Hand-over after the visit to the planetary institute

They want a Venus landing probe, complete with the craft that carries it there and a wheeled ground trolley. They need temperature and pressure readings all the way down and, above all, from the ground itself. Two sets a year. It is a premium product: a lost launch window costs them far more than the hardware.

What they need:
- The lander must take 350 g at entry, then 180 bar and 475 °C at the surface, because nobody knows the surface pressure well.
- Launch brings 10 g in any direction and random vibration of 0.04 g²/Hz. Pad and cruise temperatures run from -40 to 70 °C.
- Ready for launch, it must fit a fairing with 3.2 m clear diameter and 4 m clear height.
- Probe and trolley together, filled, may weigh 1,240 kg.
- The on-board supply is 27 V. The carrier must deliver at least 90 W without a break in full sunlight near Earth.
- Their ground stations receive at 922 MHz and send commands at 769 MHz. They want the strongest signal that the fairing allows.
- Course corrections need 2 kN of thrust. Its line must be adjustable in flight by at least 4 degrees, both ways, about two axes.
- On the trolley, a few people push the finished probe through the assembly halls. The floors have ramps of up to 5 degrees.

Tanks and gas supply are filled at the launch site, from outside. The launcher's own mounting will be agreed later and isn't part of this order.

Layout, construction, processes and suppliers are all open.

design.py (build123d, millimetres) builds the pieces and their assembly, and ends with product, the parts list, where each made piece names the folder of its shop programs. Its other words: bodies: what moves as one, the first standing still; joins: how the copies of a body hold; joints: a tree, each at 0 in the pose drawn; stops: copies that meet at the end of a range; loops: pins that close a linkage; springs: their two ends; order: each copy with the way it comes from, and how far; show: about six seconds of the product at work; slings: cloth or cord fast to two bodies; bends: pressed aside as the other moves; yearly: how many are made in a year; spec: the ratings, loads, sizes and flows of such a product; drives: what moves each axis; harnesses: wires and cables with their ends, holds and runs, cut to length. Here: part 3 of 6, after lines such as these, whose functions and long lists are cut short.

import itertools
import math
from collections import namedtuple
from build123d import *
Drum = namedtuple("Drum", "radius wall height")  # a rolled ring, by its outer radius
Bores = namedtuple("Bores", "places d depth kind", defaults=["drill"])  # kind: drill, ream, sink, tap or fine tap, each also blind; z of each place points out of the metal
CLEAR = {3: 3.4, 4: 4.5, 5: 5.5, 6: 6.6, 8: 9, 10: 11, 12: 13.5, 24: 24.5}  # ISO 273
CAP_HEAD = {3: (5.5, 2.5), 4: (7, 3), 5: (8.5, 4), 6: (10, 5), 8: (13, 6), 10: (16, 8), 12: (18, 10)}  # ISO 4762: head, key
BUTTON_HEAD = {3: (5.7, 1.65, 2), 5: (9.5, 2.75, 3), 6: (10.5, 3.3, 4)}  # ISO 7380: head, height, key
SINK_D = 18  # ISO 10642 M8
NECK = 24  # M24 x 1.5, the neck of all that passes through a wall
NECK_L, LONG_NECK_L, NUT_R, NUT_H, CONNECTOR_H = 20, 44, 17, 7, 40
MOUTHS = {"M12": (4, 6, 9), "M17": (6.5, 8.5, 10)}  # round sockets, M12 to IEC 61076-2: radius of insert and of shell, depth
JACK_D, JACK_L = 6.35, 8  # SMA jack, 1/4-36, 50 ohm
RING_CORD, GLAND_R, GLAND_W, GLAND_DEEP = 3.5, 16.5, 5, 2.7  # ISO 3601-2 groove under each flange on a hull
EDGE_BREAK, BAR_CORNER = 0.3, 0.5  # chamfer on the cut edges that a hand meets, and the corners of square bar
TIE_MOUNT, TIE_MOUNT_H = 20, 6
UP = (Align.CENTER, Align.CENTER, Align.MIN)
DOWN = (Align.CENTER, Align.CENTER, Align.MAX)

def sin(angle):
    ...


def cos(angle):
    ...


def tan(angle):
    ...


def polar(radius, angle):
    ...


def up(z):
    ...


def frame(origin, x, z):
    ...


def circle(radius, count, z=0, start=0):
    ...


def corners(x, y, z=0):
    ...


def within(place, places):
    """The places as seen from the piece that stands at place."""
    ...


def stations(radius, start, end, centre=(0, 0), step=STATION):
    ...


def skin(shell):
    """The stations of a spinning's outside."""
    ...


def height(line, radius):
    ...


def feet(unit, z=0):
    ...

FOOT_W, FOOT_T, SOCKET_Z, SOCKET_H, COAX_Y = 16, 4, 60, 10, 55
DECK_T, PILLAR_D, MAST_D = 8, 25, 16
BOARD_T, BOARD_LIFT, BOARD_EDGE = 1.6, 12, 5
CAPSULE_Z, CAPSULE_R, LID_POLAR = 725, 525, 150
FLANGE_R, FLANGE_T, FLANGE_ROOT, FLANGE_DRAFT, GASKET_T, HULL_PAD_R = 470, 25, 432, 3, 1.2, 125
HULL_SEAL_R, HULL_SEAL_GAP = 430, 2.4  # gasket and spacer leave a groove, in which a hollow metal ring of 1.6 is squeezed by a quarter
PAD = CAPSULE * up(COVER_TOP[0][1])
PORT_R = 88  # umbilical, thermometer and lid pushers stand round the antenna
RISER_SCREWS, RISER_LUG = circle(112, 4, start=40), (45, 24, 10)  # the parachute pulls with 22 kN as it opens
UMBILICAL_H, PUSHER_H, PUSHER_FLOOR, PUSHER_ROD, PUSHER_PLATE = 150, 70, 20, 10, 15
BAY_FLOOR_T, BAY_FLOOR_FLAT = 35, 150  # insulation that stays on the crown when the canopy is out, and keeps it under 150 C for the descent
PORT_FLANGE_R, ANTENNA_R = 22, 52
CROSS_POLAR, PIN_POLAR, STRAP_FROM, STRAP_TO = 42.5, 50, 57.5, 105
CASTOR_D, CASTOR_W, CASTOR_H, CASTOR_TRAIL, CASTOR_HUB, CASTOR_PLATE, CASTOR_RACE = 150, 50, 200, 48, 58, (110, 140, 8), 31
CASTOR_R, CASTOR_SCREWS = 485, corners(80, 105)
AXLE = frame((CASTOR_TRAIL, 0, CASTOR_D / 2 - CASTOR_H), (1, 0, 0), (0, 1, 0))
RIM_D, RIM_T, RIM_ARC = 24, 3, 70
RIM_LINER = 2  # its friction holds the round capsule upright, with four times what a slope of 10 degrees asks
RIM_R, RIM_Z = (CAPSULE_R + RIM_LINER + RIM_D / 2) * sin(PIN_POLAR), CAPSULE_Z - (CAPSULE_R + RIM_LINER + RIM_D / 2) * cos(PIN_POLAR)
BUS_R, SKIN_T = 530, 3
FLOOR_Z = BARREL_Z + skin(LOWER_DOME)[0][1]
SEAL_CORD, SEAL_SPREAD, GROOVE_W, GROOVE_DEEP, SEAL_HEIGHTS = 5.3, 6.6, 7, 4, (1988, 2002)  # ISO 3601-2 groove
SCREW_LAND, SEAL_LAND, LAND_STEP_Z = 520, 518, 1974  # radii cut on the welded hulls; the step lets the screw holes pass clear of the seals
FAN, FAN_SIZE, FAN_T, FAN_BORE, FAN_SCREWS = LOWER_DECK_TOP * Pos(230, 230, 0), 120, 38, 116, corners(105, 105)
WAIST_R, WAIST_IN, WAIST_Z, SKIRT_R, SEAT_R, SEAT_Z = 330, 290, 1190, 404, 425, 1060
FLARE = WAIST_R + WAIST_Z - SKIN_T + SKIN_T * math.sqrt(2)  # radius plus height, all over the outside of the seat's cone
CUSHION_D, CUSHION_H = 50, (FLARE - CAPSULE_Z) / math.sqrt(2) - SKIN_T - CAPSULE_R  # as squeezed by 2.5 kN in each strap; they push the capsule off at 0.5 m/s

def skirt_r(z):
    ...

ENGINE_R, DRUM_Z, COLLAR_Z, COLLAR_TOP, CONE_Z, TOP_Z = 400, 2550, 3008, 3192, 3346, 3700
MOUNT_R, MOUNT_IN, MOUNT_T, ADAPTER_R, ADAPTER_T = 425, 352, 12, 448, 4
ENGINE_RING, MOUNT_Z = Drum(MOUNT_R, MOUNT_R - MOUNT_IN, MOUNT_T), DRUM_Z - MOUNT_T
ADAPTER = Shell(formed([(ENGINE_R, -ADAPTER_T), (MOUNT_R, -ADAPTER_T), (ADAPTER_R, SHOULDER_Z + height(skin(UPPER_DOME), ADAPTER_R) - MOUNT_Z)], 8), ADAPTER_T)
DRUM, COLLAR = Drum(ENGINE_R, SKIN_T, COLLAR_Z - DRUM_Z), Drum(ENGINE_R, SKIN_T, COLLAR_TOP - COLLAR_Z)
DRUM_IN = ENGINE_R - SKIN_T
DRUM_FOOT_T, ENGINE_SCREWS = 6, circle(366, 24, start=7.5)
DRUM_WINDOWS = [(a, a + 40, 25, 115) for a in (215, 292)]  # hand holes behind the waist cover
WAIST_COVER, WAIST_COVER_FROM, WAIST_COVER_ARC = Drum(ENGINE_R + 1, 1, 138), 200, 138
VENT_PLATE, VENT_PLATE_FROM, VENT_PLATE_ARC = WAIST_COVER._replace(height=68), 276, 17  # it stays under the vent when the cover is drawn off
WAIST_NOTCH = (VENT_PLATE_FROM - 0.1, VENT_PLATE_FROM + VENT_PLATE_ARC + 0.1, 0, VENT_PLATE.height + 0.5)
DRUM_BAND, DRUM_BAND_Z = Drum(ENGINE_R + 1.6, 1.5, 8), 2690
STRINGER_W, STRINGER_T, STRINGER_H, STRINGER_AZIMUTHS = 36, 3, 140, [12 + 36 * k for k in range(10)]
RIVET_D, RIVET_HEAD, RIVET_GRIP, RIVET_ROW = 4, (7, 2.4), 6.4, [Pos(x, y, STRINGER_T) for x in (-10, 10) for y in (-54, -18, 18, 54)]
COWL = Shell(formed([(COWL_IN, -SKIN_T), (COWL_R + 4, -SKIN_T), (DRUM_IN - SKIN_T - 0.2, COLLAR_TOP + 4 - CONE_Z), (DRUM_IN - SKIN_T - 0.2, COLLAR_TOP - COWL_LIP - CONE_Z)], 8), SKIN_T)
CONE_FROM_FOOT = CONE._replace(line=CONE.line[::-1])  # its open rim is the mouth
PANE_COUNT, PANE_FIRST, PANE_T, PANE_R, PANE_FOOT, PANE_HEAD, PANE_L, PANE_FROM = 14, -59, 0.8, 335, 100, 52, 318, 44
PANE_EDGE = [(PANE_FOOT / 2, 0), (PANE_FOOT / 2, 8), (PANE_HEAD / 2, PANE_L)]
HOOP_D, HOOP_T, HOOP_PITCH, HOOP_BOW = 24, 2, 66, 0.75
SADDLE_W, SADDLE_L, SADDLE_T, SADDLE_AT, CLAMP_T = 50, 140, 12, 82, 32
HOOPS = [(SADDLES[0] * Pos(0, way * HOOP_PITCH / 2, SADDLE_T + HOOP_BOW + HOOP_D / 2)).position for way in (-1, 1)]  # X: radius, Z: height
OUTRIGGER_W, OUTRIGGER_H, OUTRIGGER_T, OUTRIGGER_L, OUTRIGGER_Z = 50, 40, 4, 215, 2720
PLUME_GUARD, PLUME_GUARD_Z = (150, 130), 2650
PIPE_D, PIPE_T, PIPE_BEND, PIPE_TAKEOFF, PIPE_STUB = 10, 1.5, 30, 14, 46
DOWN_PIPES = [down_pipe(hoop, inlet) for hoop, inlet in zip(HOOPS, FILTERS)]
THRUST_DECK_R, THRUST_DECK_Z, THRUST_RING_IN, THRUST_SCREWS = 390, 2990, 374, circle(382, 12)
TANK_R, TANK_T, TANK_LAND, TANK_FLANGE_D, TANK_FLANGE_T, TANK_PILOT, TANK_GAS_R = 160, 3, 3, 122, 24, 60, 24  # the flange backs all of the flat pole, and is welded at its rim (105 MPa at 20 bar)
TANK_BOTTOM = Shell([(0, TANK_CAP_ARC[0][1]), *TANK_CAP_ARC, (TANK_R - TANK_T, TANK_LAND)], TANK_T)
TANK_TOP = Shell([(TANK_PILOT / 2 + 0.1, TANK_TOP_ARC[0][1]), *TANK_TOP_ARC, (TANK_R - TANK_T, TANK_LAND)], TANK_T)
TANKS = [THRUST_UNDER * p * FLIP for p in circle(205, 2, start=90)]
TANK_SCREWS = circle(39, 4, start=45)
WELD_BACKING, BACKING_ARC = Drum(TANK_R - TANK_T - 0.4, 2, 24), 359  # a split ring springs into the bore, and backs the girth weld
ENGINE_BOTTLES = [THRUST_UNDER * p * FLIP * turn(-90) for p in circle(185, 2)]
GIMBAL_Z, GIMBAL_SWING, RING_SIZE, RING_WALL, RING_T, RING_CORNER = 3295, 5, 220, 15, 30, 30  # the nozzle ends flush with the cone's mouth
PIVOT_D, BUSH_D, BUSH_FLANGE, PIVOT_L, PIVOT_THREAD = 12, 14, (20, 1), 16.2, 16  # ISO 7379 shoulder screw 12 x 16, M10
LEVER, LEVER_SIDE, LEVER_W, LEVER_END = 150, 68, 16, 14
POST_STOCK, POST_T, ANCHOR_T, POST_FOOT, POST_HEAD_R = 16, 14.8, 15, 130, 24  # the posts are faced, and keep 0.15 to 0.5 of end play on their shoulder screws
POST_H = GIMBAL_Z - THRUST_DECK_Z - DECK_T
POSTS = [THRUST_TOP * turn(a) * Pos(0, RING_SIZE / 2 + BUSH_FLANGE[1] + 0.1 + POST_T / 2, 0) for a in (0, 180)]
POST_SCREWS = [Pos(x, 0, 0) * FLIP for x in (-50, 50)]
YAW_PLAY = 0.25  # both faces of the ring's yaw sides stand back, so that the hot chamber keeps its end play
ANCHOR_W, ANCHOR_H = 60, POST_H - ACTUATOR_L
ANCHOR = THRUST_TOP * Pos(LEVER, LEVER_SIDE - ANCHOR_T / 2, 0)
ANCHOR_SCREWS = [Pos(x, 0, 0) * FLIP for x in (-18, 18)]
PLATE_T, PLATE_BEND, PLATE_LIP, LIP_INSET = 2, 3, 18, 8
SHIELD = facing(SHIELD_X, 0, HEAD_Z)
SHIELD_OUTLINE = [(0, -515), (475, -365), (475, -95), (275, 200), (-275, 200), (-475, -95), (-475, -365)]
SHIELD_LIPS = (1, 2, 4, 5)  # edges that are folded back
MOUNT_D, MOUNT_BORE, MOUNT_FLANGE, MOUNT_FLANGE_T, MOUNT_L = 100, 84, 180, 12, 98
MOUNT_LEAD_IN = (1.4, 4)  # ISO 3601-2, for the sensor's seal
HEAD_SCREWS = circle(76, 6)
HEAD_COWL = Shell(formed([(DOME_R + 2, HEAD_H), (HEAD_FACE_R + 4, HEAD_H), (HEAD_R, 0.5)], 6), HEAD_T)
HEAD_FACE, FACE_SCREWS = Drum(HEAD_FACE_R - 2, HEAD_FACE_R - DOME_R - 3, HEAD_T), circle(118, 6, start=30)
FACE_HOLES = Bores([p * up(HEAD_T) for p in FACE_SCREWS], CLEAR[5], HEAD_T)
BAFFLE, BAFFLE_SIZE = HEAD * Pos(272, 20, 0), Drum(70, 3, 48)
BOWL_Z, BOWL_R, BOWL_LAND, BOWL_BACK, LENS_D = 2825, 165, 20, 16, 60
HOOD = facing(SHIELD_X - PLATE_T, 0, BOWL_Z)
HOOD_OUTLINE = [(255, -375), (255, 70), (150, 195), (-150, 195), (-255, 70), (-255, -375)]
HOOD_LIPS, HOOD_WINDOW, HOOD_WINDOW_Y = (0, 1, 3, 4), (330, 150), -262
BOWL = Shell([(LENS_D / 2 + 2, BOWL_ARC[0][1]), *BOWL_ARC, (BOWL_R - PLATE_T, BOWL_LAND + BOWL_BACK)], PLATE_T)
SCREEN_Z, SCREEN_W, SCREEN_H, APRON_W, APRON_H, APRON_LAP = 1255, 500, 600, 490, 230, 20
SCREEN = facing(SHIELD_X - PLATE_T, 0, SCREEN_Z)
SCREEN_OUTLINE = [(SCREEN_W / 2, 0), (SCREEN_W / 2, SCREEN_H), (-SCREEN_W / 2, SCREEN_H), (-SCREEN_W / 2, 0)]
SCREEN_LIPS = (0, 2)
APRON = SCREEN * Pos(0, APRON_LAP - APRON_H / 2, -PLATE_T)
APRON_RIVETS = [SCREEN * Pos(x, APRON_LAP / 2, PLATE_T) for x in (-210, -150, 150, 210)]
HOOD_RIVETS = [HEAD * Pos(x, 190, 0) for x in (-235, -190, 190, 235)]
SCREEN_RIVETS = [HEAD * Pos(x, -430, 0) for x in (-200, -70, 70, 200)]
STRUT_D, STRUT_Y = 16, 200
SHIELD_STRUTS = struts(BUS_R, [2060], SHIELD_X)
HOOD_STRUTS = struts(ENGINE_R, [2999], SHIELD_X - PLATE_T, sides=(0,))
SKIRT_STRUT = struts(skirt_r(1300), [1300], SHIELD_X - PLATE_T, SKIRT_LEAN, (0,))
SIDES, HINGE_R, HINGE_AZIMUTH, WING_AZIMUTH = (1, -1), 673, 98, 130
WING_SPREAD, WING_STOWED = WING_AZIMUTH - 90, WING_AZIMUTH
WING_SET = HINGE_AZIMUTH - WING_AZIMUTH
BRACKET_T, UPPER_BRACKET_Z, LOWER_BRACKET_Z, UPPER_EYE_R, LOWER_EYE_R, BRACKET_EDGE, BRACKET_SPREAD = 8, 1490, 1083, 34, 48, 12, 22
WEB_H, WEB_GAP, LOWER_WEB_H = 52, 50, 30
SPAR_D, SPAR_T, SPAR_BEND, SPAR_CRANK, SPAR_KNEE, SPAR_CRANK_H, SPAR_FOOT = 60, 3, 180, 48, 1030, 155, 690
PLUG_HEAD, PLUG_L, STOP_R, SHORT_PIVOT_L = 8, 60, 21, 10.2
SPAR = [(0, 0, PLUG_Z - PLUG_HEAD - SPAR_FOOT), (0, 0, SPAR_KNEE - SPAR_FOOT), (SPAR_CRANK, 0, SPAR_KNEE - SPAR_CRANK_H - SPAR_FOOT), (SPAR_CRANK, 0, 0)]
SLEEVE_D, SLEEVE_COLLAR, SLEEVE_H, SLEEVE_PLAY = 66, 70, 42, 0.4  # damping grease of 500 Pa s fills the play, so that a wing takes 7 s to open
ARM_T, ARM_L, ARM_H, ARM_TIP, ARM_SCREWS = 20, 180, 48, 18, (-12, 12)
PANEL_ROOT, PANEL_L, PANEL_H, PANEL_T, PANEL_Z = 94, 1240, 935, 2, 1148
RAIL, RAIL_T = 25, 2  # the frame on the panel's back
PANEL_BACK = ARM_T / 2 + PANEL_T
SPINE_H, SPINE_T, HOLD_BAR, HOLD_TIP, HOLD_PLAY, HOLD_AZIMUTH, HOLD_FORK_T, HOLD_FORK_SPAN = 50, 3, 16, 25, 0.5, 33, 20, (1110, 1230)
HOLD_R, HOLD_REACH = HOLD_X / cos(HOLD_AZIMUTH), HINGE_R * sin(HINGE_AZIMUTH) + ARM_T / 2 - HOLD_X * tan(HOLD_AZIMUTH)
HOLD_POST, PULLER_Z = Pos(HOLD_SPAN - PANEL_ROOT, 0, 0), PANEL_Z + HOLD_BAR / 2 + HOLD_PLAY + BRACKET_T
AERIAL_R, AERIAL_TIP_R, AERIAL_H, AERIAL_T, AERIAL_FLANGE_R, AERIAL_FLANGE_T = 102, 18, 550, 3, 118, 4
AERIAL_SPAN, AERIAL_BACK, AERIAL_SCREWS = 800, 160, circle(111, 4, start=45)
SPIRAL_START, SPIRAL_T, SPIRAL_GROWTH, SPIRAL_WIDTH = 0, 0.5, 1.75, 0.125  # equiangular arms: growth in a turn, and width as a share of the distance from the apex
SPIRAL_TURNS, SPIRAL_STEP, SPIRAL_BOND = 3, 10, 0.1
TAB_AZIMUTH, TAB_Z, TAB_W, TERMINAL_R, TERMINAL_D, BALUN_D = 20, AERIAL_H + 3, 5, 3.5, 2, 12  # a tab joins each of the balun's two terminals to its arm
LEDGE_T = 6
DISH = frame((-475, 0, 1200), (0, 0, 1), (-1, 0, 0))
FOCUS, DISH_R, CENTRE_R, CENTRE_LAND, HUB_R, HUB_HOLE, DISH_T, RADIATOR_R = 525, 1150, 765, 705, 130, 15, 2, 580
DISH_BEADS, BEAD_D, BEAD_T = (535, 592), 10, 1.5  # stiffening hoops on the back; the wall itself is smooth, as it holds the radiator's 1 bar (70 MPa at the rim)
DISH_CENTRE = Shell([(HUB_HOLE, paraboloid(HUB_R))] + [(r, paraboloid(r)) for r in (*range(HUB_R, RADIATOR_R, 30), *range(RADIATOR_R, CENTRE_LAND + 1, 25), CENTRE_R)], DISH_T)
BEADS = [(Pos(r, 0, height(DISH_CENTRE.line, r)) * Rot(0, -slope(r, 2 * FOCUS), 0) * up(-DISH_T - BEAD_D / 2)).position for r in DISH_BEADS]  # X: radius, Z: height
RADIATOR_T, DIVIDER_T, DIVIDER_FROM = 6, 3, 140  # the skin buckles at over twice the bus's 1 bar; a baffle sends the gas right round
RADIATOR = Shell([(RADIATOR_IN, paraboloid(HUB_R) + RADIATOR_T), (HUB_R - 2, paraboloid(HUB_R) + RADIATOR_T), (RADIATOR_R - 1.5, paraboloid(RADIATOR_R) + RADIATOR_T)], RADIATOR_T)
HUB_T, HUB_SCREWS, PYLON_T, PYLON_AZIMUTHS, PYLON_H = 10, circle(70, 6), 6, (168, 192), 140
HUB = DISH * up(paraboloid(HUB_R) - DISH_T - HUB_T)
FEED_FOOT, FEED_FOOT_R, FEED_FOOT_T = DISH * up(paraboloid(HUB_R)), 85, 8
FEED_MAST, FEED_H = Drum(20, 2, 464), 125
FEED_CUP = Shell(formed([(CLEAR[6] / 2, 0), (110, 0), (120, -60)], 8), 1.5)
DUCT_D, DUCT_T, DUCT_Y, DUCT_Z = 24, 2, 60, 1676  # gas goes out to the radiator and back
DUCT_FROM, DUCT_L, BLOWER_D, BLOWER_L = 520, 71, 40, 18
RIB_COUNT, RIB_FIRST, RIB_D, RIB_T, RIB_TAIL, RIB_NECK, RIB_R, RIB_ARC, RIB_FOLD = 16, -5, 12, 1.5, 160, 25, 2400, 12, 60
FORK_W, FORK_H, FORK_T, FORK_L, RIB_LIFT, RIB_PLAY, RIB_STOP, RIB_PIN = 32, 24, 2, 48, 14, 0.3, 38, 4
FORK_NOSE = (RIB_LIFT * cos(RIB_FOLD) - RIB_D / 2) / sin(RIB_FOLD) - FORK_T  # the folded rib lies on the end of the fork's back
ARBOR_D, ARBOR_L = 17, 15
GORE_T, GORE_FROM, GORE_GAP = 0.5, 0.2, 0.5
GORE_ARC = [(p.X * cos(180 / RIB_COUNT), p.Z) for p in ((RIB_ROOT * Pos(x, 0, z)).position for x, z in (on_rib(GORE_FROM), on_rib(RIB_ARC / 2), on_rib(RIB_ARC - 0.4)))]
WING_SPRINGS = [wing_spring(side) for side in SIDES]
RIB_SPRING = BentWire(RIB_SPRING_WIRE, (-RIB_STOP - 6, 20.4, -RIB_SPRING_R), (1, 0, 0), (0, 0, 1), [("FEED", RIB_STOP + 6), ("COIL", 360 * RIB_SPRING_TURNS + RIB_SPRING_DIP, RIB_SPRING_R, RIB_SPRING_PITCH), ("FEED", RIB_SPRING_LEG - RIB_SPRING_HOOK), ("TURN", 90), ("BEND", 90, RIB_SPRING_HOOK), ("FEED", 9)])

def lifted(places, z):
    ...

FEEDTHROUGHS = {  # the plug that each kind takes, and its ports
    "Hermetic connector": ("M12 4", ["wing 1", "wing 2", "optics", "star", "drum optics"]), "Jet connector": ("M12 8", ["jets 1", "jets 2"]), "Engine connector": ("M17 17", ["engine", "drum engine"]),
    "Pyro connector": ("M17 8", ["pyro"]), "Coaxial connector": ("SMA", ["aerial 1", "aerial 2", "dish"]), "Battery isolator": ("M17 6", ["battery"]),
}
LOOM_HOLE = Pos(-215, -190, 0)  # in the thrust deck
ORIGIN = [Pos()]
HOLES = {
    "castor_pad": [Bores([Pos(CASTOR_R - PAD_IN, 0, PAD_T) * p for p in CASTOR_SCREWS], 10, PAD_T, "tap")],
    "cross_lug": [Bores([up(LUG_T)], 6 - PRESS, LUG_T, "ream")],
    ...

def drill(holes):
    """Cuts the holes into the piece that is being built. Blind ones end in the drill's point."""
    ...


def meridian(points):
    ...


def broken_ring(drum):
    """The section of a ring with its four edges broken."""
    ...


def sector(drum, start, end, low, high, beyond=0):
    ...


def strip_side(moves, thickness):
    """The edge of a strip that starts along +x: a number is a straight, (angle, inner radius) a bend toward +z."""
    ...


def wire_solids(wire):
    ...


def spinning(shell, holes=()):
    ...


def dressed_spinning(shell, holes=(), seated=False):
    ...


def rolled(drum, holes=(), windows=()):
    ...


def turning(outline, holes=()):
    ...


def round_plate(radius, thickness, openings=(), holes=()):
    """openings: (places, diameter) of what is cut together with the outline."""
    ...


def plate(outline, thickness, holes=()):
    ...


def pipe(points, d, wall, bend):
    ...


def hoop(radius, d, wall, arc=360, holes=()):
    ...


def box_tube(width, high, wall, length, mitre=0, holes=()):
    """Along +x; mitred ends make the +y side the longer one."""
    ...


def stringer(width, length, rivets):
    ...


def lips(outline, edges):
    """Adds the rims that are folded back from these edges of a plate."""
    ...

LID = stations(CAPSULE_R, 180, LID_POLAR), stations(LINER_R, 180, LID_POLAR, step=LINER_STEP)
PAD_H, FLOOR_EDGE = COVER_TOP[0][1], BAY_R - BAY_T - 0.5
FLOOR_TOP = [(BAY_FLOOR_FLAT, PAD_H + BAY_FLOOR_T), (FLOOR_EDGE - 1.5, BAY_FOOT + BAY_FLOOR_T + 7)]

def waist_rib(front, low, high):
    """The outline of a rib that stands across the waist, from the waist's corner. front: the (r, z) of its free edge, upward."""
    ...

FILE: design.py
# ---------------------------------------------------------------- engine unit
TANK_FLANGE_OUTLINE = [(0, 0), (TANK_FLANGE_D / 2, 0), (TANK_FLANGE_D / 2, TANK_FLANGE_T), (TANK_PILOT / 2, TANK_FLANGE_T), (TANK_PILOT / 2, TANK_FLANGE_T + TANK_T - 0.5), (TANK_PILOT / 2 - 0.5, TANK_FLANGE_T + TANK_T), (0, TANK_FLANGE_T + TANK_T)]
CLAMP_FOOT, CLAMP_BODY, CLAMP_SLOT = 6, 100, (HOOP_D + 1, HOOP_D + HOOP_BOW)
MILL_CORNER = 7


def make_engine_adapter():
    return dressed_spinning(ADAPTER, seated=True)


def make_engine_ring():
    return turning(broken_ring(ENGINE_RING), HOLES["engine_ring"])


def make_engine_drum():
    return rolled(DRUM, HOLES["engine_drum"], DRUM_WINDOWS)


def make_drum_foot():
    return round_plate(DRUM_IN - 0.2, DRUM_FOOT_T, [(ORIGIN, 2 * MOUNT_IN), (ENGINE_SCREWS, CLEAR[8])])


def make_waist_cover():
    with BuildPart() as cover:
        revolve(meridian(broken_ring(WAIST_COVER)).rotate(Axis.Z, WAIST_COVER_FROM), Axis.Z, WAIST_COVER_ARC)
        add(sector(WAIST_COVER, *WAIST_NOTCH, beyond=1), mode=Mode.SUBTRACT)
        drill(HOLES["waist_cover"])
    return cover.part


def make_vent_plate():
    with BuildPart() as piece:
        add(sector(VENT_PLATE, VENT_PLATE_FROM, VENT_PLATE_FROM + VENT_PLATE_ARC, 0, VENT_PLATE.height))
        drill(HOLES["vent_plate"])
    return piece.part


def make_drum_band():
    return turning(broken_ring(DRUM_BAND))


def make_collar():
    return turning(broken_ring(COLLAR), HOLES["collar"])


def make_stringer():
    return stringer(STRINGER_W, STRINGER_H, RIVET_ROW)


def make_engine_cowl():
    return spinning(COWL, HOLES["engine_cowl"])


def make_nozzle_cone():
    return dressed_spinning(CONE_FROM_FOOT)


def make_cone_panel():
    with BuildPart() as panel:
        with BuildSketch(Plane.XZ):
            with Locations((0, -PANE_R)):
                Circle(PANE_R + PANE_T)
                Circle(PANE_R, mode=Mode.SUBTRACT)
        extrude(amount=-PANE_L)
        with BuildSketch():
            Polygon(*PANE_EDGE, *[(-x, y) for x, y in reversed(PANE_EDGE)], align=None)
        extrude(amount=PANE_HEAD, both=True, mode=Mode.INTERSECT)
        outside = panel.faces().filter_by(GeomType.CYLINDER).sort_by(Axis.Z)[-1]
        chamfer(outside.edges().filter_by(GeomType.CIRCLE), EDGE_BREAK)  # the long edges are broken alike
    return panel.part


def make_pipe_saddle():
    with BuildPart() as saddle:
        Box(SADDLE_W, SADDLE_L, SADDLE_T, align=UP)
        drill(HOLES["pipe_saddle"])
    return saddle.part


def make_pipe_clamp():
    with BuildPart() as clamp:
        with BuildSketch(Plane.YZ):
            Rectangle(SADDLE_L, CLAMP_FOOT, align=(Align.CENTER, Align.MIN))
            Rectangle(CLAMP_BODY, CLAMP_T, align=(Align.CENTER, Align.MIN))
            with Locations([(way * HOOP_PITCH / 2, 0) for way in (-1, 1)]):
                Rectangle(*CLAMP_SLOT, align=(Align.CENTER, Align.MIN), mode=Mode.SUBTRACT)
        extrude(amount=SADDLE_W / 2, both=True)
        drill(HOLES["pipe_clamp"])
    return clamp.part


def make_lower_hoop():
    return hoop(HOOPS[0].X, HOOP_D, HOOP_T, holes=HOLES["lower_hoop"])


def make_upper_hoop():
    return hoop(HOOPS[1].X, HOOP_D, HOOP_T, holes=HOLES["upper_hoop"])


def make_short_down_pipe():
    return pipe(DOWN_PIPES[0], PIPE_D, PIPE_T, PIPE_BEND)


def make_long_down_pipe():
    return pipe(DOWN_PIPES[1], PIPE_D, PIPE_T, PIPE_BEND)


def make_outrigger():
    return box_tube(OUTRIGGER_W, OUTRIGGER_H, OUTRIGGER_T, OUTRIGGER_L, holes=HOLES["outrigger"])


def make_plume_guard():
    with BuildPart() as guard:
        with BuildSketch():
            SlotOverall(2 * PLUME_GUARD[0], PLUME_GUARD[1])
            with Locations((-ENGINE_R, 0)):
                Circle(WAIST_COVER.radius, mode=Mode.SUBTRACT)
        extrude(amount=SKIN_T)
    return guard.part


def make_thrust_ring():
    return round_plate(DRUM_IN - 0.2, DECK_T, [(ORIGIN, 2 * THRUST_RING_IN)], HOLES["thrust_ring"])


def make_thrust_deck():
    screws = [*[t * p for t in TANKS for p in TANK_SCREWS], *[post * p for post in POSTS for p in POST_SCREWS], *[ANCHOR * p for p in ANCHOR_SCREWS]]
    return round_plate(THRUST_DECK_R, DECK_T, [(screws, CLEAR[8]), (ENGINE_BOTTLES, CLEAR[12]), (ORIGIN + TANKS, CLEAR[NECK]), (corners(2 * LOOM_HOLE.position.X, 2 * LOOM_HOLE.position.Y), 110)], HOLES["thrust_deck"])


def make_tank_top():
    return spinning(TANK_TOP)


def make_tank_bottom():
    return spinning(TANK_BOTTOM)


def make_tank_flange():
    return turning(TANK_FLANGE_OUTLINE, HOLES["tank_flange"])


def make_weld_backing():
    with BuildPart() as ring:
        add(sector(WELD_BACKING, 0, BACKING_ARC, 0, WELD_BACKING.height))
    return ring.part


def pedestal(foot, high, head, thickness, holes):
    with BuildPart() as piece:
        with BuildSketch():
            with BuildLine():
                Polyline((-head, high), (-foot / 2, 28), (-foot / 2, 0), (foot / 2, 0), (foot / 2, 28), (head, high))
                ThreePointArc((head, high), (0, high + head), (-head, high))
            make_face()
        extrude(amount=thickness)
        drill(holes)
    return piece.part

def make_gimbal_post():
    return pedestal(POST_FOOT, POST_H, POST_HEAD_R, POST_T, HOLES["gimbal_post"])


def make_actuator_anchor():
    return pedestal(ANCHOR_W, ANCHOR_H, LEVER_END, ANCHOR_T, HOLES["actuator_anchor"])


def gimbal_ring_plan():
    with BuildSketch() as plan:
        RectangleRounded(RING_SIZE - 2 * YAW_PLAY, RING_SIZE, RING_CORNER)
        with Locations((0, LEVER_SIDE)):
            Rectangle(LEVER + LEVER_END, LEVER_W, align=(Align.MIN, Align.MAX))
        with Locations((LEVER_SIDE, 0)):
            Rectangle(LEVER_W, LEVER + LEVER_END, align=(Align.MAX, Align.MIN))
        fillet(plan.vertices().filter_by(lambda v: abs(max(v.X, v.Y) - RING_SIZE / 2) < 2 * YAW_PLAY and 0 < min(v.X, v.Y) < LEVER_SIDE + 1), MILL_CORNER + 2)
        RectangleRounded(RING_SIZE - 2 * (RING_WALL - YAW_PLAY), RING_SIZE - 2 * RING_WALL, RING_CORNER, mode=Mode.SUBTRACT)
    return plan.sketch


def make_gimbal_ring():
    with BuildPart() as ring:
        extrude(gimbal_ring_plan(), RING_T / 2, both=True)
        drill(HOLES["gimbal_ring"])
    return ring.part


# ---------------------------------------------------------------- optics and shields
MOUNT_OUTLINE = [(MOUNT_BORE / 2, 0), (MOUNT_D / 2 - 1, 0), (MOUNT_D / 2, 1), (MOUNT_D / 2, MOUNT_L - MOUNT_FLANGE_T), (MOUNT_FLANGE / 2, MOUNT_L - MOUNT_FLANGE_T), (MOUNT_FLANGE / 2, MOUNT_L), (MOUNT_BORE / 2, MOUNT_L)]


def on_plate(place, places):
    return [(p.position.X, p.position.Y) for p in within(place, places)]


def make_head_mount():
    lead_in = [(MOUNT_BORE / 2 + MOUNT_LEAD_IN[0], MOUNT_L), (MOUNT_BORE / 2, MOUNT_L - MOUNT_LEAD_IN[1])]
    return turning([*MOUNT_OUTLINE[:-1], *lead_in], HOLES["head_mount"])


def make_glare_shield():
    with BuildPart() as shield:
        with BuildSketch():
            Polygon(*SHIELD_OUTLINE, align=None)
            Circle(MOUNT_BORE / 2 + 3, mode=Mode.SUBTRACT)
            with Locations(on_plate(SHIELD, [BAFFLE])):
                Circle(CLEAR[NECK] / 2, mode=Mode.SUBTRACT)
            with Locations(HEAD_SCREWS + on_plate(SHIELD, SHIELD_STRUTS.places)):
                Circle(CLEAR[6] / 2, mode=Mode.SUBTRACT)
            with Locations(on_plate(SHIELD, SCREEN_RIVETS + HOOD_RIVETS)):
                Circle(RIVET_D / 2 + 0.1, mode=Mode.SUBTRACT)
        extrude(amount=PLATE_T)
        lips(SHIELD_OUTLINE, SHIELD_LIPS)
    return shield.part


def make_hood_frame():
    with BuildPart() as hood:
        with BuildSketch():
            Polygon(*HOOD_OUTLINE, align=None)
            Circle(BOWL_R + 0.2, mode=Mode.SUBTRACT)
            with Locations((0, HOOD_WINDOW_Y)):
                RectangleRounded(*HOOD_WINDOW, 10, mode=Mode.SUBTRACT)
            with Locations(on_plate(HOOD, HOOD_STRUTS.places)):
                Circle(CLEAR[6] / 2, mode=Mode.SUBTRACT)
            with Locations(on_plate(HOOD, HOOD_RIVETS)):
                Circle(RIVET_D / 2 + 0.1, mode=Mode.SUBTRACT)
        extrude(amount=PLATE_T)
        lips(HOOD_OUTLINE, HOOD_LIPS)
    return hood.part


def make_hood_bowl():
    return dressed_spinning(BOWL)


def make_lower_screen():
    with BuildPart() as screen:
        with BuildSketch():
            Polygon(*SCREEN_OUTLINE, align=None)
            with Locations(on_plate(SCREEN, SKIRT_STRUT.places)):
                Circle(CLEAR[6] / 2, mode=Mode.SUBTRACT)
            with Locations(on_plate(SCREEN, APRON_RIVETS + SCREEN_RIVETS)):
                Circle(RIVET_D / 2 + 0.1, mode=Mode.SUBTRACT)
        extrude(amount=PLATE_T)
        lips(SCREEN_OUTLINE, SCREEN_LIPS)
    return screen.part


def make_apron():
    with BuildPart() as apron:
        with BuildSketch():
            RectangleRounded(APRON_W, APRON_H, 4)
            with Locations(on_plate(APRON, APRON_RIVETS)):
                Circle(RIVET_D / 2 + 0.1, mode=Mode.SUBTRACT)
        extrude(amount=PLATE_T)
    return apron.part


def make_head_cowl():
    return spinning(HEAD_COWL, HOLES["head_cowl"])


def make_head_face():
    return turning(broken_ring(HEAD_FACE), [FACE_HOLES])


def make_star_baffle():
    return rolled(BAFFLE_SIZE)


def strut(kind):
    with BuildPart() as piece:
        Cylinder(STRUT_D / 2, kind.length + STRUT_D, align=DOWN)
        split(bisect_by=Plane((0, 0, -kind.length), z_dir=(tan(kind.mitre), -tan(kind.bevel), 1)))
        drill(HOLES["strut"])
    return piece.part


def make_shield_strut():
    return strut(SHIELD_STRUTS)


def make_hood_strut():
    return strut(HOOD_STRUTS)


def make_skirt_strut():
    return strut(SKIRT_STRUT)


# ---------------------------------------------------------------- wings
def bracket_outline(hull_r, eye_r):
    """A hinge bracket about the hinge's axis; its foot follows the hull."""
    heel = polar(hull_r, -BRACKET_SPREAD)
    with BuildSketch() as outline:
        Polygon((0, BRACKET_EDGE), (-HINGE_R, BRACKET_EDGE), (heel[0] - HINGE_R, heel[1]), (heel[0] - HINGE_R + 12, heel[1]), polar(eye_r - 1, -70), align=None)
        Circle(eye_r)
        with Locations((-HINGE_R, 0)):
            Circle(hull_r, mode=Mode.SUBTRACT)
    return outline.sketch


def make_upper_bracket():
    with BuildPart() as bracket:
        extrude(bracket_outline(skirt_r(UPPER_BRACKET_Z + BRACKET_T), UPPER_EYE_R), BRACKET_T)
        with BuildSketch():  # the stop pin runs in this slot, and stays clear of its end when the wing is stowed
            with BuildLine(mode=Mode.PRIVATE):
                run = CenterArc((0, 0), STOP_R, WING_SET + 1.3, WING_STOWED + 2)
            SlotArc(run.edge(), 7)
        extrude(amount=BRACKET_T, mode=Mode.SUBTRACT)
        drill(HOLES["upper_bracket"])
    return bracket.part


def make_lower_bracket():
    with BuildPart() as bracket:
        extrude(bracket_outline(SEAT_R, LOWER_EYE_R), BRACKET_T)
        Hole(SLEEVE_D / 2 + 0.1)
        drill(HOLES["lower_bracket"])
    return bracket.part


def make_upper_web():
    root, heel = skirt_r(UPPER_BRACKET_Z) - HINGE_R, skirt_r(UPPER_BRACKET_Z - WEB_H) - HINGE_R
    with BuildPart() as web:
        with BuildSketch():
            Polygon((heel, -WEB_H), (-WEB_GAP, -WEB_H), (-WEB_GAP, 0), (root, 0), align=None)
            with Locations((root + 75, -WEB_H / 2)):
                SlotOverall(110, WEB_H / 2, mode=Mode.SUBTRACT)
        extrude(amount=BRACKET_T)
    return web.part


def make_lower_web():
    top = LOWER_BRACKET_Z + BRACKET_T
    return plate([(SEAT_R + 4 - HINGE_R, 0), (-WEB_GAP, 0), (-WEB_GAP, LOWER_WEB_H), (FLARE - top - LOWER_WEB_H - HINGE_R, LOWER_WEB_H), (FLARE - top - 9 - HINGE_R, 9)], BRACKET_T)


PLUG_D = SPAR_D - 2 * SPAR_T - 0.4
PLUG_OUTLINE = [(0, -PLUG_L), (PLUG_D / 2 - 1, -PLUG_L), (PLUG_D / 2, 1 - PLUG_L), (PLUG_D / 2, -PLUG_HEAD), (SPAR_D / 2, -PLUG_HEAD), (SPAR_D / 2, 0), (0, 0)]
SLEEVE_BORE = SPAR_D + SLEEVE_PLAY
SLEEVE_OUTLINE = [(SLEEVE_BORE / 2, 1 - BRACKET_T), (SLEEVE_BORE / 2 + 1, -BRACKET_T), (SLEEVE_D / 2 - 0.5, -BRACKET_T), (SLEEVE_D / 2, 0.5 - BRACKET_T), (SLEEVE_D / 2, 0), (SLEEVE_COLLAR / 2, 0), (SLEEVE_COLLAR / 2, SLEEVE_H), (SLEEVE_BORE / 2, SLEEVE_H)]


def make_spar():
    with BuildPart() as spar:
        add(pipe(SPAR, SPAR_D, SPAR_T, SPAR_BEND))
        drill(HOLES["spar"])
    return spar.part


def make_spar_plug():
    return turning(PLUG_OUTLINE, HOLES["spar_plug"])


def make_spar_bush():
    return turning(SLEEVE_OUTLINE)


def torsion_spring(wire):
    with BuildPart() as spring:
        for solid in wire_solids(wire)[0]:
            add(solid)
    return spring.part


def make_right_hand_wing_spring():
    return torsion_spring(WING_SPRINGS[0])


def make_left_hand_wing_spring():
    return torsion_spring(WING_SPRINGS[1])


def make_wing_arm():
    half = [(-2, ARM_H / 2), (30, ARM_H / 2), (ARM_L / 2, ARM_TIP / 2 + 3), (ARM_L, ARM_TIP / 2)]
    return plate([*[(x, -y) for x, y in half], *reversed(half)], ARM_T, HOLES["wing_arm"])


def make_wing_panel():
    with BuildPart() as panel:
        with BuildSketch():
            RectangleRounded(PANEL_L, PANEL_H, 4, align=(Align.MIN, Align.CENTER))
            with Locations(HOLD_POST):
                Circle(CLEAR[8] / 2, mode=Mode.SUBTRACT)
        extrude(amount=PANEL_T)
    return panel.part


def make_wing_rail():
    return box_tube(RAIL, RAIL, RAIL_T, PANEL_L - 2 * RAIL)


def make_wing_spine():
    return box_tube(RAIL, SPINE_H, SPINE_T, PANEL_L - 2 * RAIL, holes=HOLES["wing_spine"])


def make_hold_down_post():
    with BuildPart() as post:
        with BuildSketch():
            RectangleRounded(HOLD_BAR, HOLD_BAR, BAR_CORNER)
        extrude(amount=round(HOLD_REACH + HOLD_TIP))
        drill(HOLES["hold_down_post"])
    return post.part


def make_wing_stile():
    return box_tube(RAIL, RAIL, RAIL_T, PANEL_H)


def make_aerial_ledge():
    with BuildPart() as ledge:
        with BuildSketch():
            Circle(AERIAL_FLANGE_R + 4)
            Rectangle(2 * AERIAL_FLANGE_R + 8, AERIAL_BACK - PANEL_BACK, align=(Align.CENTER, Align.MIN))
            Circle(30, mode=Mode.SUBTRACT)
        extrude(amount=LEDGE_T)
        drill(HOLES["aerial_ledge"])
    return ledge.part


AERIAL_APEX = AERIAL_H * AERIAL_R / (AERIAL_R - AERIAL_TIP_R)
AERIAL_SPLIT = AERIAL_H / 2  # the cone is in two lengths


def aerial_r(z, beyond=0):
    return AERIAL_R * (1 - z / AERIAL_APEX) + beyond, z


def make_aerial_base():
    pilot = -AERIAL_T - 0.1
    outline = [(CLEAR[NECK] / 2, 0), (AERIAL_FLANGE_R, 0), (AERIAL_FLANGE_R, AERIAL_FLANGE_T), aerial_r(AERIAL_FLANGE_T), aerial_r(AERIAL_SPLIT), aerial_r(AERIAL_SPLIT, pilot), aerial_r(AERIAL_SPLIT + 12, pilot),
               aerial_r(AERIAL_SPLIT + 12, pilot - 2), aerial_r(AERIAL_SPLIT - 4, pilot - 2), aerial_r(AERIAL_SPLIT - 8, -AERIAL_T), aerial_r(AERIAL_FLANGE_T, -AERIAL_T), (CLEAR[NECK] / 2, AERIAL_FLANGE_T)]
    return turning(outline, [Bores(lifted(AERIAL_SCREWS, AERIAL_FLANGE_T), CLEAR[5], AERIAL_FLANGE_T)])


def make_aerial_tip():
    return turning([aerial_r(AERIAL_SPLIT), aerial_r(AERIAL_H), (BALUN_D / 2 + 0.3, AERIAL_H), (BALUN_D / 2 + 0.3, AERIAL_H - AERIAL_T), aerial_r(AERIAL_H - AERIAL_T, -AERIAL_T), aerial_r(AERIAL_SPLIT, -AERIAL_T)])


def spiral_edges(angle):
    """The heights of an arm's lower and upper edge, so far along its climb."""
    below = (AERIAL_APEX - 12) / SPIRAL_GROWTH ** (angle / 360)
    return AERIAL_APEX - below, AERIAL_APEX - below * (1 - SPIRAL_WIDTH)


def make_spiral_arm():
    """A left-handed metal band on the cone."""
    with BuildPart() as arm:
        sections, inner, outer = [], SPIRAL_BOND, SPIRAL_BOND + SPIRAL_T
        for angle in range(0, 360 * SPIRAL_TURNS + 1, SPIRAL_STEP):
            low, high = spiral_edges(angle)
            sections.append(meridian([aerial_r(low, inner), aerial_r(low, outer), aerial_r(high, outer), aerial_r(high, inner)]).rotate(Axis.Z, -angle))
        loft(sections)
    return arm.part


def make_feed_tab():
    with BuildPart() as tab:
        with BuildSketch():
            with Locations((1, 0)):
                Rectangle(AERIAL_TIP_R, TAB_W, align=(Align.MIN, Align.CENTER))
            Circle(aerial_r(TAB_Z + SPIRAL_T, SPIRAL_BOND / 2)[0], mode=Mode.INTERSECT)
            with Locations((TERMINAL_R, 0)):
                Circle(TERMINAL_D / 2 + 0.05, mode=Mode.SUBTRACT)
        extrude(amount=SPIRAL_T)
    return tab.part


# ---------------------------------------------------------------- dish
def make_dish_pylon():
    front = (-HUB.position.X - PYLON_T / 2 * sin(PYLON_AZIMUTHS[0])) / -cos(PYLON_AZIMUTHS[0])
    span = DISH.position.Z - PYLON_H / 2, DISH.position.Z + PYLON_H / 2
    return plate(waist_rib([(front, z) for z in span], *span), PYLON_T)


def make_dish_hub():
    return round_plate(HUB_R, HUB_T, [(ORIGIN, 2 * HUB_HOLE)], HOLES["dish_hub"])


def make_dish_centre():
    return dressed_spinning(DISH_CENTRE, HOLES["dish_centre"])


def make_inner_bead():
    return hoop(BEADS[0].X, BEAD_D, BEAD_T, holes=HOLES["inner_bead"])


def make_outer_bead():
    return hoop(BEADS[1].X, BEAD_D, BEAD_T, holes=HOLES["outer_bead"])


def make_radiator_skin():
    return dressed_spinning(RADIATOR)


def make_radiator_baffle():
    foot = [(DIVIDER_FROM, height(DISH_CENTRE.line, DIVIDER_FROM)), *[p for p in DISH_CENTRE.line if DIVIDER_FROM < p[0] < RADIATOR_R]]
    return plate([*foot, *[(r, height(skin(RADIATOR), r) - 0.3) for r, _ in (foot[-1], foot[0])]], DIVIDER_T)


def make_cooling_duct():
    return rolled(Drum(DUCT_D / 2, DUCT_T, DUCT_L))


def make_feed_foot():
    return round_plate(FEED_FOOT_R, FEED_FOOT_T, [(HUB_SCREWS, CLEAR[8])], HOLES["feed_foot"])


def make_feed_mast():
    return rolled(FEED_MAST)


def make_feed_cup():
    return dressed_spinning(FEED_CUP)


def make_rib_fork():
    with BuildPart() as fork:
        with BuildSketch(Plane.XZ):
            Polygon((-FORK_L, 0), (FORK_NOSE, 0), (FORK_NOSE + FORK_H, FORK_H), (-FORK_L, FORK_H), align=None)
        extrude(amount=FORK_W / 2, both=True)
        with Locations((0, 0, FORK_T)):
            Box(3 * FORK_L, FORK_W - 2 * FORK_T, FORK_H, align=UP, mode=Mode.SUBTRACT)
        drill(HOLES["rib_fork"])
    return fork.part


def make_rib():
    with BuildPart() as rib:
        with BuildLine(Plane.XZ) as path:
            Line((-RIB_TAIL, 0), (RIB_NECK, 0))
            CenterArc((RIB_NECK, -RIB_R), RIB_R, 90, -RIB_ARC)
        with BuildSketch(Plane.YZ.offset(-RIB_TAIL)):
            Circle(RIB_D / 2)
            Circle(RIB_D / 2 - RIB_T, mode=Mode.SUBTRACT)
        sweep(path=path.line)
        drill(HOLES["rib"])
    return rib.part


def make_spring_arbor():
    return round_plate(ARBOR_D / 2, ARBOR_L, holes=HOLES["spring_arbor"])


def make_rib_spring():
    return torsion_spring(RIB_SPRING)


def gore_curve():
    """Where the gore starts, and the angle and radius over which it curves."""
    arc = Edge.make_three_point_arc(*[(r, 0, z) for r, z in GORE_ARC])
    return frame(arc @ 0, arc % 0, arc.arc_center - arc @ 0), (math.degrees(arc.length / arc.radius), arc.radius - GORE_T)


def make_mesh_gore():
    start, curve = gore_curve()
    with BuildPart() as gore:
        extrude(strip_side([curve], GORE_T).moved(start), DISH_R / 4, both=True)
        with BuildSketch():
            apex = GORE_GAP / tan(180 / RIB_COUNT)
            Polygon((apex, 0), *[(DISH_R + apex, way * DISH_R * tan(180 / RIB_COUNT)) for way in (-1, 1)], align=None)
        extrude(amount=DISH_R, mode=Mode.INTERSECT)
    return gore.part


# ---------------------------------------------------------------- standard parts
def screw(d, length, head, key):
    """head: its outline from the shank up to its top."""
    with BuildPart() as piece:
        revolve(meridian([(0, -length), (d / 2 - 0.5, -length), (d / 2, 0.5 - length), *head, (0, head[-1][1])]), Axis.Z)
        with BuildSketch(Plane.XY.offset(head[-1][1])):
            RegularPolygon(key / 2, 6, major_radius=False)
        extrude(amount=-key / 2, mode=Mode.SUBTRACT)
    return piece.part


def make_cap_screw(d, length):
    head, key = CAP_HEAD[d]
    return screw(d, length, [(d / 2, 0), (head / 2, 0), (head / 2, d)], key)


def make_button_screw(d, length):
    head, high, key = BUTTON_HEAD[d]
    return screw(d, length, [(d / 2, 0), (head / 2, 0), (head / 2, 0.5), (0.4 * head, 0.6 * high), (0.25 * head, high)], key)


def make_countersunk_screw():
    return screw(8, 18, [(4, 4 - SINK_D / 2), (SINK_D / 2 - 0.2, -0.2)], 5)


def make_shoulder_screw(length):
    return screw(10, PIVOT_THREAD, [(5, 0), (PIVOT_D / 2, 0), (PIVOT_D / 2, length), (9, length), (9, length + 8)], 6)


def make_flanged_bush(length):
    bore, (flange, thick) = PIVOT_D / 2 + 0.03, BUSH_FLANGE
    return turning([(bore, thick - length), (BUSH_D / 2 - 0.4, thick - length), (BUSH_D / 2, thick - length + 0.8), (BUSH_D / 2, 0), (flange / 2, 0), (flange / 2, thick), (bore, thick)])


def make_dowel(d, length):
    return turning([(0, 0), (d / 2 - 0.2, 0), (d / 2, 0.3), (d / 2, length - 0.3), (d / 2 - 0.2, length), (0, length)])


def make_rivet(grip):
    head = [(RIVET_D / 2, 0), (RIVET_HEAD[0] / 2, 0), (RIVET_HEAD[0] / 3, 0.7 * RIVET_HEAD[1]), (0, RIVET_HEAD[1])]
    return turning([*head, *[(r, -grip - z) for r, z in reversed(head)]])


def make_neck_nut():
    with BuildPart() as nut:
        with BuildSketch():
            RegularPolygon(NUT_R, 6)
            Circle(NECK / 2, mode=Mode.SUBTRACT)
        extrude(amount=NUT_H)
    return nut.part


def make_board_standoff():
    with BuildPart() as standoff:
        with BuildSketch():
            RegularPolygon(2.75, 6, major_radius=False)
        extrude(amount=BOARD_LIFT)
        Cylinder(1.5, 6, align=DOWN)
        with Locations(up(BOARD_LIFT)):
            Hole(1.5, 7)
    return standoff.part


def make_tie_mount():
    with BuildPart() as mount:
        Box(TIE_MOUNT, TIE_MOUNT, 2, align=UP)
        Box(8, 12, TIE_MOUNT_H, align=UP)
        with Locations(up(2)):
            Box(8, 6, 2, align=UP, mode=Mode.SUBTRACT)
    return mount.part


def make_closure_seal():
    inner, half = SEAL_LAND - GROOVE_DEEP, SEAL_SPREAD / 2  # as fitted: stretched by 1.8 % onto the floor of its groove
    outer, middle = inner + SEAL_CORD, inner + GROOVE_DEEP / 2  # the bore squeezes the cord by a fifth, and it spreads in its groove
    return turning([(inner, -1), (middle, -half), (outer, -1), (outer, 1), (middle, half), (inner, 1)])


def cord(long, wide):
    """The section of a sealing ring, (along its squeeze, across it). It is round until it spreads in its groove"""
    return [(0, -wide / 7), (0.4 * long, -wide / 2), (long, -wide / 7), (long, wide / 7), (0.4 * long, wide / 2), (0, wide / 7)]


def make_port_seal():
    return turning([(GLAND_R + r, GLAND_DEEP - z) for z, r in cord(RING_CORD, GLAND_W - 0.4)])


def make_cover_seal():
    return turning([(GLAND_R + r, z) for z, r in cord(GLAND_DEEP, GLAND_W - 0.4)])


def make_hull_seal():
    return turning([(HULL_SEAL_R + r, z) for z, r in cord(GASKET_T, HULL_SEAL_GAP - 0.4)])


def make_sensor_seal():
    return turning([(MOUNT_BORE / 2 - 0.05 - GLAND_DEEP + r, z) for r, z in cord(RING_CORD, GLAND_W - 0.4)])


def make_cradle_liner():
    inside, outside = [stations(RIM_D / 2 + t, PIN_POLAR + 145, PIN_POLAR + 215, (RIM_R, 0), 17.5) for t in (0, RIM_LINER)]
    with BuildPart() as liner:
        revolve(meridian([*inside, *reversed(outside)]), Axis.Z, RIM_ARC)
    return liner.part


def make_cushion():
    return turning([(0, 0), (CUSHION_D / 2, 0), (CUSHION_D / 2, CUSHION_H - 0.5), (0, CUSHION_H)])


def make_spar_cap():
    r = SPAR_D / 2 - SPAR_T - 0.05
    return turning([(0, -4), (SPAR_D / 2 - 2, -4), (SPAR_D / 2, -2), (SPAR_D / 2, 0), (r, 0), (r, 14), (r - 1, 15), (r - 2, 15), (r - 2, 0), (0, 0)])


def make_castor_plate():
    with BuildPart() as top:
        with BuildSketch():
            RectangleRounded(*CASTOR_PLATE[:2], 8)
            with Locations(CASTOR_SCREWS):
                Circle(CLEAR[10] / 2, mode=Mode.SUBTRACT)
        extrude(amount=-CASTOR_PLATE[2])
        race = CASTOR_PLATE[2] + CASTOR_RACE
        revolve(meridian([(0, 0), (36, 0), (36, -race), (8, -race), (8, -race - 6.1), (14, -race - 6.1), (14, -race - 10), (0, -race - 10)]), Axis.Z)
    return top.part


def make_castor_fork():
    crown, axle = -CASTOR_PLATE[2] - CASTOR_RACE, AXLE.position.Z
    with BuildPart() as fork:
        with BuildSketch(Plane.XZ):
            Polygon((-36, crown), (-36, crown - 14), (CASTOR_TRAIL - 14, axle - 14), (CASTOR_TRAIL + 16, axle - 14), (CASTOR_TRAIL + 22, crown), align=None)
        extrude(amount=CASTOR_HUB / 2 + 8, both=True)
        with Locations(up(crown - 6)):
            Box(2 * CASTOR_D, CASTOR_HUB, CASTOR_D, align=DOWN, mode=Mode.SUBTRACT)
        with BuildSketch(Plane.XZ):  # brake pedal
            Polygon((60, crown), (60, crown - 4), (112, crown - 26), (140, crown - 62), (144, crown - 59), (115, crown - 22), align=None)
        extrude(amount=CASTOR_W / 2 - 3, both=True)
        with Locations(up(crown)):
            Cylinder(38, 6, align=DOWN)
            Cylinder(8.05, 6, align=DOWN, mode=Mode.SUBTRACT)
        with Locations(AXLE):
            Cylinder(8, CASTOR_HUB + 24)
    return fork.part


def make_castor_wheel():
    r, w = CASTOR_D / 2, CASTOR_W / 2
    half = [(8.05, CASTOR_HUB / 2 - 0.2), (20, CASTOR_HUB / 2 - 0.2), (24, 8), (r - 22, 8), (r - 18, w), (r - 5, w), (r - 1.5, w - 2), (r, w - 6)]
    return turning([*half, *[(x, -z) for x, z in reversed(half)]])


def make_fan():
    with BuildPart() as fan:
        with BuildSketch(Plane.XY, Plane.XY.offset(FAN_T - 5)):
            RectangleRounded(FAN_SIZE, FAN_SIZE, 6)
        extrude(amount=5)
        Cylinder(FAN_SIZE / 2 - 0.2, FAN_T, align=UP)
        Hole(FAN_BORE / 2)
        with Locations(lifted(FAN_SCREWS, FAN_T)):
            Cylinder(5, FAN_T, align=DOWN)
            Hole(CLEAR[4] / 2)
        Cylinder(27, FAN_T - 2, align=UP)
        with PolarLocations(0, 2, angular_range=180):
            Box(FAN_BORE + 1, 5, 4, align=UP)
        with Locations([p * Rot(40, 0, 0) for p in circle(38, 5, FAN_T / 2 + 2)]):
            Box(34, 34, 1.5)
    return fan.part


# ---------------------------------------------------------------- units bought qualified for flight
def case_socket(unit, coax=0):
    """The mouth of a case's main socket, or of its first or second coaxial one."""
    return frame((-unit.length / 2 - SOCKET_H, (0, -1, 1)[coax] * min(COAX_Y, unit.width / 2 - 30), SOCKET_Z + 50 * bool(coax)), (0, 1, 0), (-1, 0, 0))


def mouth(z, inward, plug="M12"):
    """The outline of a socket's face for that plug, from its axis outward."""
    if plug == "hose":
        return [(0, z + 12 * inward), (2, z + 12 * inward), (2, z)]
    if plug == "SMA":
        return [(0, z - JACK_L * inward), (JACK_D / 2, z - JACK_L * inward), (JACK_D / 2, z)]
    insert, shell, deep = MOUTHS[plug.split()[0]]
    return [(0, z), (insert, z), (insert, z + deep * inward), (shell, z + deep * inward), (shell, z)]


def socket(place, d=18, plug="M12"):
    """Adds a round socket whose mouth is at place."""
    add(Solid.revolve(meridian([(0, -SOCKET_H), (d / 2, -SOCKET_H), (d / 2, 0), *mouth(0, -1, plug)[::-1]]), 360, Axis.Z).moved(place))


def make_case(unit):
    with BuildPart() as case:
        with BuildSketch():
            RectangleRounded(unit.length, unit.width, 8)
        extrude(amount=unit.height - 6)
        with BuildSketch(Plane.XY.offset(unit.height - 14)):  # the lid and its ribs
            RectangleRounded(unit.length + 4, unit.width + 4, 10)
        extrude(amount=10)
        with Locations(up(unit.height - 4)), GridLocations(unit.length / 4, 0, 4, 1):
            Box(5, unit.width - 20, 4, align=UP)
        Box(unit.length + 2 * FOOT_W, unit.width - FOOT_W, FOOT_T, align=UP)
        with Locations(feet(unit, FOOT_T)):
            Hole(CLEAR[6] / 2, FOOT_T)
        socket(case_socket(unit))
        for k in range(unit.coax):
            socket(case_socket(unit, k + 1), 15, "SMA")
    return case.part


def wall_unit(outline, neck=NECK_L, sealed=False, plug="M12"):
    """A unit with that outline outside a wall, from its neck to the axis, and a socket in the neck's end."""
    gland = [(GLAND_R + side * GLAND_W / 2, z) for side, z in ((-1, 0), (-1, GLAND_DEEP), (1, GLAND_DEEP), (1, 0))]
    return turning([*mouth(-neck, 1, plug), (NECK / 2 - 1, -neck), (NECK / 2, 1 - neck), (NECK / 2, 0), *gland * sealed, *outline])


CONNECTOR_BODY = [(26, 0), (26, 6), (17, 8), (17, 16), (20, 16), (20, 28), (12, 30)]


def make_connector(name):
    plug = FEEDTHROUGHS[name][0]
    return wall_unit([*CONNECTOR_BODY, (12, CONNECTOR_H), *mouth(CONNECTOR_H, -1, plug)[::-1]], sealed=True, plug=plug)


def make_battery_isolator():
    return wall_unit([*CONNECTOR_BODY, (12, 33), (15, 33), (15, 54), (13, 56), (0, 56)], sealed=True, plug="M17")  # with its flight plug in


def make_umbilical_socket():
    return wall_unit([(PORT_FLANGE_R, 0), (PORT_FLANGE_R, 10), (NECK / 2, 14), (NECK / 2, UMBILICAL_H), (10.5, UMBILICAL_H), (8.05, UMBILICAL_H - 3), (8.05, UMBILICAL_H - 15), (0, UMBILICAL_H - 15)], LONG_NECK_L, sealed=True)


def make_umbilical_plug():
    reach = FLOOR_Z - PAD.position.Z - UMBILICAL_H
    bellows = [(14 + 4 * (k % 2), start + 4 * k) for start in (24, reach - 64) for k in range(11)]  # two bellows let the head float, and spring back along its axis
    return wall_unit([(PORT_FLANGE_R, 0), (PORT_FLANGE_R, 10), (14, 14), *bellows, (14, reach - 5), (8, reach - 5), (8, reach + 10), (6, reach + 12), (0, reach + 12)], sealed=True)


def make_thermometer():
    return wall_unit([(PORT_FLANGE_R, 0), (PORT_FLANGE_R, 12), (5, 16), (5, 90), (0, 94)], LONG_NECK_L, sealed=True)


def make_pressure_inlet():
    return wall_unit([(PORT_FLANGE_R, 0), (PORT_FLANGE_R, 12), (6, 16), (6, 60), (2, 60), (2, 10), (0, 10)], LONG_NECK_L, sealed=True, plug="hose")


def make_capsule_antenna():
    return wall_unit([(ANTENNA_R, 0), (ANTENNA_R, 8), (46, 8), (14, 112), (0, 112)], LONG_NECK_L, sealed=True, plug="SMA")


def make_altimeter_aerial():
    """As stowed under the lid; its boom springs out over the capsule's side and looks down"""
    return wall_unit([(PORT_FLANGE_R, 0), (PORT_FLANGE_R, 12), (15, 14), (15, 110), (12, 114), (0, 114)], LONG_NECK_L, sealed=True, plug="SMA")


def make_lid_pusher():
    return wall_unit([(PORT_FLANGE_R, 0), (PORT_FLANGE_R, 12), (14, 14), (14, PUSHER_H), (PUSHER_ROD / 2 + 0.03, PUSHER_H), (PUSHER_ROD / 2 + 0.03, PUSHER_FLOOR), (0, PUSHER_FLOOR)], LONG_NECK_L, sealed=True)


def make_pusher_rod():
    foot, r = PAD.position.Z + PUSHER_FLOOR - CAPSULE_Z, PUSHER_ROD / 2
    shoulder, tip = height(LID[1], PORT_R + PUSHER_PLATE) - foot, round(height(LID[0], PORT_R) - foot) - 1
    return turning([(0, 0), (r, 0), (r, shoulder - 8), (PUSHER_PLATE, shoulder - 3), (PUSHER_PLATE, shoulder), (r, shoulder), (r, tip - 0.5), (r - 0.5, tip), (0, tip)])

def make_parachute_pack():
    outer, inner = FLOOR_TOP[-1][0], HULL_PAD_R + 12
    screws = lifted(RISER_SCREWS, PAD_H + BAY_FLOOR_T)
    with BuildPart() as pack:
        revolve(meridian([(inner, FLOOR_TOP[0][1]), *FLOOR_TOP, *[(r, height(LID[1], r) - 6) for r in (outer, inner + 40, inner)]]), Axis.Z)
        with Locations([p * Pos((RISER_LUG[0] - RISER_LUG[1]) / 2 - 1, 0, 0) for p in screws]):  # the risers' end fittings, whose feet pass the floor
            Box(RISER_LUG[0], RISER_LUG[1] + 2, RISER_LUG[2], align=UP)
        with Locations(screws):
            Cylinder(RISER_LUG[1] / 2, BAY_FLOOR_T, align=DOWN)
        drill([Bores(lifted(screws, RISER_LUG[2]), CLEAR[12], RISER_LUG[2] + BAY_FLOOR_T)])
    return pack.part
